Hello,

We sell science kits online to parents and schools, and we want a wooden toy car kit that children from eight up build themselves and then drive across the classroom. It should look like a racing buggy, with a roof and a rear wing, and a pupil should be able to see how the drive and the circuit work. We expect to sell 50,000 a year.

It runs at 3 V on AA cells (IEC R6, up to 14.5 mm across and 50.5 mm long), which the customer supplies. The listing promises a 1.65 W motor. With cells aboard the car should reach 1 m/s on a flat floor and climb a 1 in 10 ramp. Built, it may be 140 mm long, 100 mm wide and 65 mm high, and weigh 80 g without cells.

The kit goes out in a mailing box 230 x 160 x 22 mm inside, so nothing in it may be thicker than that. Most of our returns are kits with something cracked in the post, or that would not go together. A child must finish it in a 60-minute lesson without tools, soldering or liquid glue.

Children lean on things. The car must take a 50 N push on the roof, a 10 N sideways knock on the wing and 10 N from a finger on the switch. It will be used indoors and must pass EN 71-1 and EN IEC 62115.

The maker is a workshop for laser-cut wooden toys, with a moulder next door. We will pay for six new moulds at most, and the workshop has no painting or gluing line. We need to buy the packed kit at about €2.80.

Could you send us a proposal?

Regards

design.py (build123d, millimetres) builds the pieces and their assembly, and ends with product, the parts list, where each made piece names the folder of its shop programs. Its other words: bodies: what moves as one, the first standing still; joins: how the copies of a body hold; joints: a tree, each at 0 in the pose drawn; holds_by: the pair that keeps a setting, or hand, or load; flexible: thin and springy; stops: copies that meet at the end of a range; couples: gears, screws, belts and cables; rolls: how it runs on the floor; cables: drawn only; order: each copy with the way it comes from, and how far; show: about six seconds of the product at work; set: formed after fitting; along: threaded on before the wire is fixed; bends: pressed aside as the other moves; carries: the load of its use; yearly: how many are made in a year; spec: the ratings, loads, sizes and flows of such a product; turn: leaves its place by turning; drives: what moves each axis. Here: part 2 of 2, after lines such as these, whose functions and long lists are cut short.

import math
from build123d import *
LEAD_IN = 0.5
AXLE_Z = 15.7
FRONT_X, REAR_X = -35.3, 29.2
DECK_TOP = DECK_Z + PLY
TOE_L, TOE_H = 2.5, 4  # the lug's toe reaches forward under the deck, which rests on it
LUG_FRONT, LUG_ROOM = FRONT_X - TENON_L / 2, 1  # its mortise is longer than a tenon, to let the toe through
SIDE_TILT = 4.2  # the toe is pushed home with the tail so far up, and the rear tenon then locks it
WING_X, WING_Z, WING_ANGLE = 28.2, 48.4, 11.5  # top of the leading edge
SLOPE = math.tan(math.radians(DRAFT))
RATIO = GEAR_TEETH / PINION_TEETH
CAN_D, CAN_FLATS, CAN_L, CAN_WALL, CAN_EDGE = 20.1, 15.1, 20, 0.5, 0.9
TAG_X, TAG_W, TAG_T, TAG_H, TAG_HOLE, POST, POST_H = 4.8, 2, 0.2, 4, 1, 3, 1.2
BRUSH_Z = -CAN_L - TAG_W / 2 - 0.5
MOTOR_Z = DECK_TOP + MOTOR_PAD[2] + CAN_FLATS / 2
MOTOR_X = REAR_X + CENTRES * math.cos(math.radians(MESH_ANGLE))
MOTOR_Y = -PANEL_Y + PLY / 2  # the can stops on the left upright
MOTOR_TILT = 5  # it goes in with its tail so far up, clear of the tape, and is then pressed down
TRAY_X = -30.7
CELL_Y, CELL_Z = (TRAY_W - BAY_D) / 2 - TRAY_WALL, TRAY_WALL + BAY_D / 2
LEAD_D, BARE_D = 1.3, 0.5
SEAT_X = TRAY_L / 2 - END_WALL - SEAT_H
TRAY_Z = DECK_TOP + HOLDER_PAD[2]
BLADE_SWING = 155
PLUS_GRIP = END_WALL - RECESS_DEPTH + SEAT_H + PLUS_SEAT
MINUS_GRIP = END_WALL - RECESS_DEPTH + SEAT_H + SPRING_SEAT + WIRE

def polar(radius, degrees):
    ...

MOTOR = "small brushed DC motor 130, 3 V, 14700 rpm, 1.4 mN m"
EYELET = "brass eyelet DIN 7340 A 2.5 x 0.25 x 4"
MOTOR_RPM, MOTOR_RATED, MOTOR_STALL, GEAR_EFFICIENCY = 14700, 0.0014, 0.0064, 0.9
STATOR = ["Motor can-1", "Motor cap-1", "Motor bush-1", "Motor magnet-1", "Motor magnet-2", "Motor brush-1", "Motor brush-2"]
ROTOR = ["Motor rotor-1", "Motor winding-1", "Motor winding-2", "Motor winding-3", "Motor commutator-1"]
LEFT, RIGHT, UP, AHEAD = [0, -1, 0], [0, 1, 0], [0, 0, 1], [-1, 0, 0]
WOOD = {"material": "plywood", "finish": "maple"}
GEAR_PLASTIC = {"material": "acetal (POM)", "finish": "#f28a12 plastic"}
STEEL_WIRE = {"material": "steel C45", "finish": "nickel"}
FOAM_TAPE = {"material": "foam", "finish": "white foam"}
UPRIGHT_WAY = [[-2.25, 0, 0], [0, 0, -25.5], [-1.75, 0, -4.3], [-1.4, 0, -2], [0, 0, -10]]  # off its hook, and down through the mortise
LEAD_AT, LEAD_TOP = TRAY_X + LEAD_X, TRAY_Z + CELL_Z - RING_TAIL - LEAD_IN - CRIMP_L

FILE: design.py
TAG_Y, TAG_Z = MOTOR_Y - BRUSH_Z, MOTOR_Z + CAN_FLATS / 2 + TAG_H - TAG_HOLE
RED_LEAD = [[LEAD_AT, -CELL_Y, LEAD_TOP], [LEAD_AT, -CELL_Y, TRAY_Z], [-2.8, -5.8, 19.5], [1, -1.5, 17.5], [6, 4, 19.5], [11, 8.5, 22.5], [20, 14.5, 23.5], [31, 18.5, 24.5],
            [38, 19, 32], [33, 19, 41], [24, 19, 41.5], [14, 16.5, 39], [7, 10.5, 35], [4, 2.5, 33.5], [7.5, -4, 36.5], [15, -5.5, 39.5], [23, -5, 40.7], [30, -4.8, 41.8]]
BLACK_LEAD = [[LEAD_AT, CELL_Y, LEAD_TOP], [LEAD_AT, CELL_Y, TRAY_Z], [-2, 7.8, 19], [3.5, 9, 17.8], [8, 11, 21.8], [13, 15, 24.6], [20, 18.5, 25.2], [24, 18.5, 31], [19.5, 18, 36.2],
              [13, 16, 33], [9.5, 9, 28.5], [9, 0, 27], [9, -9, 28], [10, -13.5, 33], [13.5, -11, 38.5], [18, -5.5, 38.3], [20, -3, 38.8]]
RED_END = [RED_LEAD[-1], [32, -3.8, 42.4], [32.6, -1, 42.2], [MOTOR_X + TAG_X + TAG_T, TAG_Y, TAG_Z]]
BLACK_END = [BLACK_LEAD[-1], [20.6, -0.8, 40], [MOTOR_X - TAG_X - TAG_T, TAG_Y, TAG_Z]]


def lead(diameter, finish, points):
    return {"d": diameter, "finish": finish, "through": [["chassis", point] for point in points]}


product = {
    "name": "Plywood racing buggy kit",
    "yearly": 50000,
    "pieces": {
        "Deck": {"folder": "deck", **WOOD},
        "Cabin side": {"folder": "cabin_side", **WOOD},
        "Wing upright": {"folder": "wing_upright", **WOOD},
        "Roof": {"folder": "roof", **WOOD},
        "Wing": {"folder": "wing", **WOOD},
        "Front axle": {"folder": "front_axle", **STEEL_WIRE},
        "Rear axle": {"folder": "rear_axle", **STEEL_WIRE},
        "Sleeve": {"bought": "round spacer M2 x 5, bore 2.2, outside 4, nylon", "material": "PA6", "finish": "black plastic", "grams": 0.05},
        "Rim": {"folder": "rim", "material": "PP", "finish": "#c4161c plastic"},
        "Tyre": {"folder": "tyre", "material": "TPE", "finish": "black rubber"},
        "Axle gear": {"folder": "axle_gear", **GEAR_PLASTIC},
        "Pinion": {"folder": "pinion", **GEAR_PLASTIC},
        "Motor pad": {"folder": "motor_pad", **FOAM_TAPE},
        "Holder pad": {"folder": "holder_pad", **FOAM_TAPE},
        "Motor can": {"bought": MOTOR, "material": "steel", "finish": "zinc steel", "grams": 5.7},
        "Motor cap": {"bought": MOTOR, "material": "PA6", "finish": "#d8322a plastic", "grams": 0.8},
        "Motor bush": {"bought": MOTOR, "material": "sintered bronze", "finish": "bronze", "grams": 0.15},
        "Motor magnet": {"bought": MOTOR, "material": "ferrite", "finish": "dark grey paint", "grams": 2.1},
        "Motor brush": {"bought": MOTOR, "material": "copper", "finish": "copper", "grams": 0.05},
        "Motor rotor": {"bought": MOTOR, "material": "steel", "finish": "steel", "grams": 4.3},
        "Motor winding": {"bought": MOTOR, "material": "copper", "finish": "copper", "grams": 0.55},
        "Motor commutator": {"bought": MOTOR, "material": "copper", "finish": "copper", "grams": 0.2},
        "Holder tray": {"folder": "holder_tray", "material": "ABS", "finish": "black plastic"},
        "Switch blade": {"folder": "switch_blade", "material": "spring steel", "finish": "nickel"},
        "Switch contact": {"folder": "switch_contact", "material": "spring steel", "finish": "nickel", "flexible": True},
        "Cell spring": {"folder": "cell_spring", "material": "spring steel", "finish": "nickel"},
        "Spring eyelet": {"bought": f"{EYELET}, star set on {MINUS_GRIP:g} mm", "material": "brass", "finish": "brass", "grams": 0.08, "set": True},
        "Plus eyelet": {"bought": f"{EYELET}, star set on {PLUS_GRIP:g} mm", "material": "brass", "finish": "brass", "grams": 0.08, "set": True},
        "Pivot washer": {"bought": "curved spring washer DIN137 A 2.8 x 5.5 x 0.3, for M2.5", "material": "spring steel", "finish": "nickel", "grams": 0.04},
        "Lead tag": {"bought": "ring terminal 2.6, bare brass, crimped on 0.2 mm2", "material": "brass", "finish": "brass", "grams": 0.06},
    },
    "bodies": {
        "chassis": ["Deck-1"],
        "front wheels": ["Front axle-1", "Sleeve-1", "Sleeve-2", "Rim-1", "Rim-2", "Tyre-1", "Tyre-2"],
        "rear wheels": ["Rear axle-1", "Sleeve-3", "Sleeve-4", "Rim-3", "Rim-4", "Tyre-3", "Tyre-4", "Axle gear-1"],
        "rotor": [*ROTOR, "Pinion-1"],
        "blade": ["Switch blade-1"],
    },
    "joins": [
        *[[f"{panel}-{k}", "Deck-1", "press"] for panel in ("Cabin side", "Wing upright") for k in (1, 2)],
        *[["Roof-1", f"Cabin side-{k}", "press"] for k in (1, 2)],
        *[["Wing-1", f"Wing upright-{k}", "press"] for k in (1, 2)],
        *[[f"Rim-{k}", "Front axle-1" if k < 3 else "Rear axle-1", "press"] for k in (1, 2, 3, 4)],
        *[[f"Tyre-{k}", f"Rim-{k}", "press"] for k in (1, 2, 3, 4)],  # stretched over the ribs
        ["Axle gear-1", "Rear axle-1", "press"],
        ["Pinion-1", "Motor rotor-1", "press"],
        # The pads are double-sided tape and stick by themselves
        ["Motor pad-1", "Deck-1", "glue"], ["Motor can-1", "Motor pad-1", "glue"], ["Motor cap-1", "Motor pad-1", "glue"],
        ["Holder pad-1", "Deck-1", "glue"], ["Holder tray-1", "Holder pad-1", "glue"],
        *[[f"{kind} eyelet-{k}", "Holder tray-1", "stake"] for kind in ("Spring", "Plus") for k in (1, 2)],
        ["Spring eyelet-1", "Cell spring-1", "stake"], ["Spring eyelet-1", "Switch contact-1", "stake"],
        ["Spring eyelet-2", "Cell spring-2", "stake"], ["Spring eyelet-2", "Lead tag-2", "stake"],
        ["Plus eyelet-2", "Lead tag-1", "stake"],
    ],
    "joints": [
        {"name": "rear axle", "type": "hinge", "on": "chassis", "moves": "rear wheels", "at": [REAR_X, 0, AXLE_Z], "axis": LEFT},
        {"name": "front axle", "type": "hinge", "on": "chassis", "moves": "front wheels", "at": [FRONT_X, 0, AXLE_Z], "axis": LEFT},
        {"name": "motor shaft", "type": "hinge", "on": "chassis", "moves": "rotor", "at": [MOTOR_X, MOTOR_Y, MOTOR_Z], "axis": LEFT},
        {"name": "switch", "type": "hinge", "on": "chassis", "moves": "blade", "at": [TRAY_X - SEAT_X, CELL_Y, TRAY_Z + CELL_Z], "axis": [-1, 0, -SLOPE],
         "range": [0, BLADE_SWING], "holds_by": ["Pivot washer-1", "Switch blade-1"]},
    ],
    "stops": [{"joint": "switch", "at": at, "between": ["Switch blade-1", "Holder tray-1"]} for at in (0, BLADE_SWING)],
    "couples": [{"follows": "motor shaft", "drive": "rear axle", "ratio": -RATIO, "between": ["Pinion-1", "Axle gear-1"]}],
    "bends": [["Switch contact-1", "Switch blade-1"]],
    "rolls": {"along": AHEAD, "wheels": [["front axle", "Tyre-1"], ["rear axle", "Tyre-3"]], "driven_by": "rear axle"},
    "drives": [{"joint": "rear axle", "by": ["Motor can-1", "Motor rotor-1"], "rated": round(MOTOR_RATED * RATIO * GEAR_EFFICIENCY, 4),
                "peak": round(MOTOR_STALL * RATIO * GEAR_EFFICIENCY, 4), "speed": round(MOTOR_RPM * 6 / RATIO), "brake": False}],
    # One rail: two AA cells in series, 3 V; 0.3 A running light, 1.1 A at rated torque, 2.2 A stalled, with the cells' and springs' resistance.
    # There is no board, sensor, brake or fuse.
    # Left cell + > rear left eyelet > red lead > rear motor tag > motor > front tag > black lead > right spring > right cell > pivot eyelet
    # > blade > contact > left spring > left cell -. The blade is the only stop. The cells are not supplied, and the bays are empty.
    "cables": [lead(LEAD_D, "red plastic", RED_LEAD), lead(BARE_D, "copper", RED_END), lead(LEAD_D, "black plastic", BLACK_LEAD), lead(BARE_D, "copper", BLACK_END)],
    "order": [
        {"put": ["Deck-1"]},
        {"put": ["Wing upright-1", "Wing upright-2"], "path": UPRIGHT_WAY},
        {"put": ["Motor pad-1", "Holder pad-1"], "from": UP, "travel": 10},
        {"group": "motor", "steps": [{"put": STATOR + ROTOR}, {"put": ["Pinion-1"], "from": LEFT, "travel": 12}]},
        {"put": ["@motor"], "turn": {"at": [MOTOR_X, MOTOR_Y, MOTOR_Z + CAN_FLATS / 2], "axis": [1, 0, 0], "angle": MOTOR_TILT}, "path": [[-8, 0, 0], [0, 0, 40]]},
        {"put": ["Cabin side-1", "Cabin side-2"], "turn": {"at": [LUG_FRONT, 0, DECK_TOP], "axis": LEFT, "angle": SIDE_TILT},
         "path": [[TOE_L + LEAD_IN, 0, 0], [0, 0, 40]]},
        *[{"group": f"wheel {k}", "steps": [{"put": [f"Rim-{k}"]}, {"put": [f"Tyre-{k}"], "from": back, "travel": 15}]}
          for k, back in ((1, RIGHT), (2, LEFT), (3, RIGHT), (4, LEFT))],
        {"group": "front axle", "steps": [{"put": ["Front axle-1"]}, {"put": ["@wheel 1"], "from": LEFT, "travel": 15}, {"put": ["Sleeve-1"], "from": RIGHT, "travel": 70}]},
        {"group": "rear axle", "steps": [{"put": ["Rear axle-1"]}, {"put": ["Axle gear-1"], "from": LEFT, "travel": 20},
                                         {"put": ["@wheel 3"], "from": LEFT, "travel": 15}, {"put": ["Sleeve-3"], "from": RIGHT, "travel": 70}]},
        *[{"put": [f"@{end} axle"], "from": LEFT, "travel": 75} for end in ("front", "rear")],
        {"put": ["Sleeve-2", "Sleeve-4"], "from": RIGHT, "travel": 15},
        *[{"put": [f"@wheel {k}"], "from": RIGHT, "travel": 15} for k in (2, 4)],
        {"group": "holder", "steps": [
            {"put": ["Holder tray-1"]},
            {"put": ["Switch blade-1", "Lead tag-1", "Lead tag-2"], "from": UP, "travel": 20},
            {"put": ["Switch contact-1", "Pivot washer-1"], "path": [[3, 0, 0], [0, 0, 20]]},
            {"put": ["Cell spring-1", "Cell spring-2"], "from": UP, "travel": 20},
            {"put": ["Plus eyelet-1", "Spring eyelet-1"], "path": [[15, 0, 0], [0, 0, 20]]},
            {"put": ["Plus eyelet-2", "Spring eyelet-2"], "path": [[-15, 0, 0], [0, 0, 20]]}]},
        {"put": ["@holder"], "from": UP, "travel": 30},
        {"put": ["Roof-1"], "from": UP, "travel": 10},
        {"put": ["Wing-1"], "from": [polar(1, WING_ANGLE)[0], 0, polar(1, WING_ANGLE)[1]], "travel": 25},
    ],
    "carries": [{"on": ["Holder tray-1"], "newtons": 0.5}],  # two alkaline cells
    "spec": {"size": [125, 87, 58], "grams": 69, "volts": 3, "watts": 1.65,
             "loads": [{"joint": "switch", "newtons": 10}, {"on": "Roof-1", "newtons": 50, "way": [0, 0, -1]}, {"on": "Wing-1", "newtons": 10, "way": RIGHT}]},
    "show": [{"move": {"switch": 90}, "seconds": 1}, {"move": {"switch": 0}, "seconds": 1}, {"move": {"rear axle": 720}, "seconds": 4, "steady": True}],
}
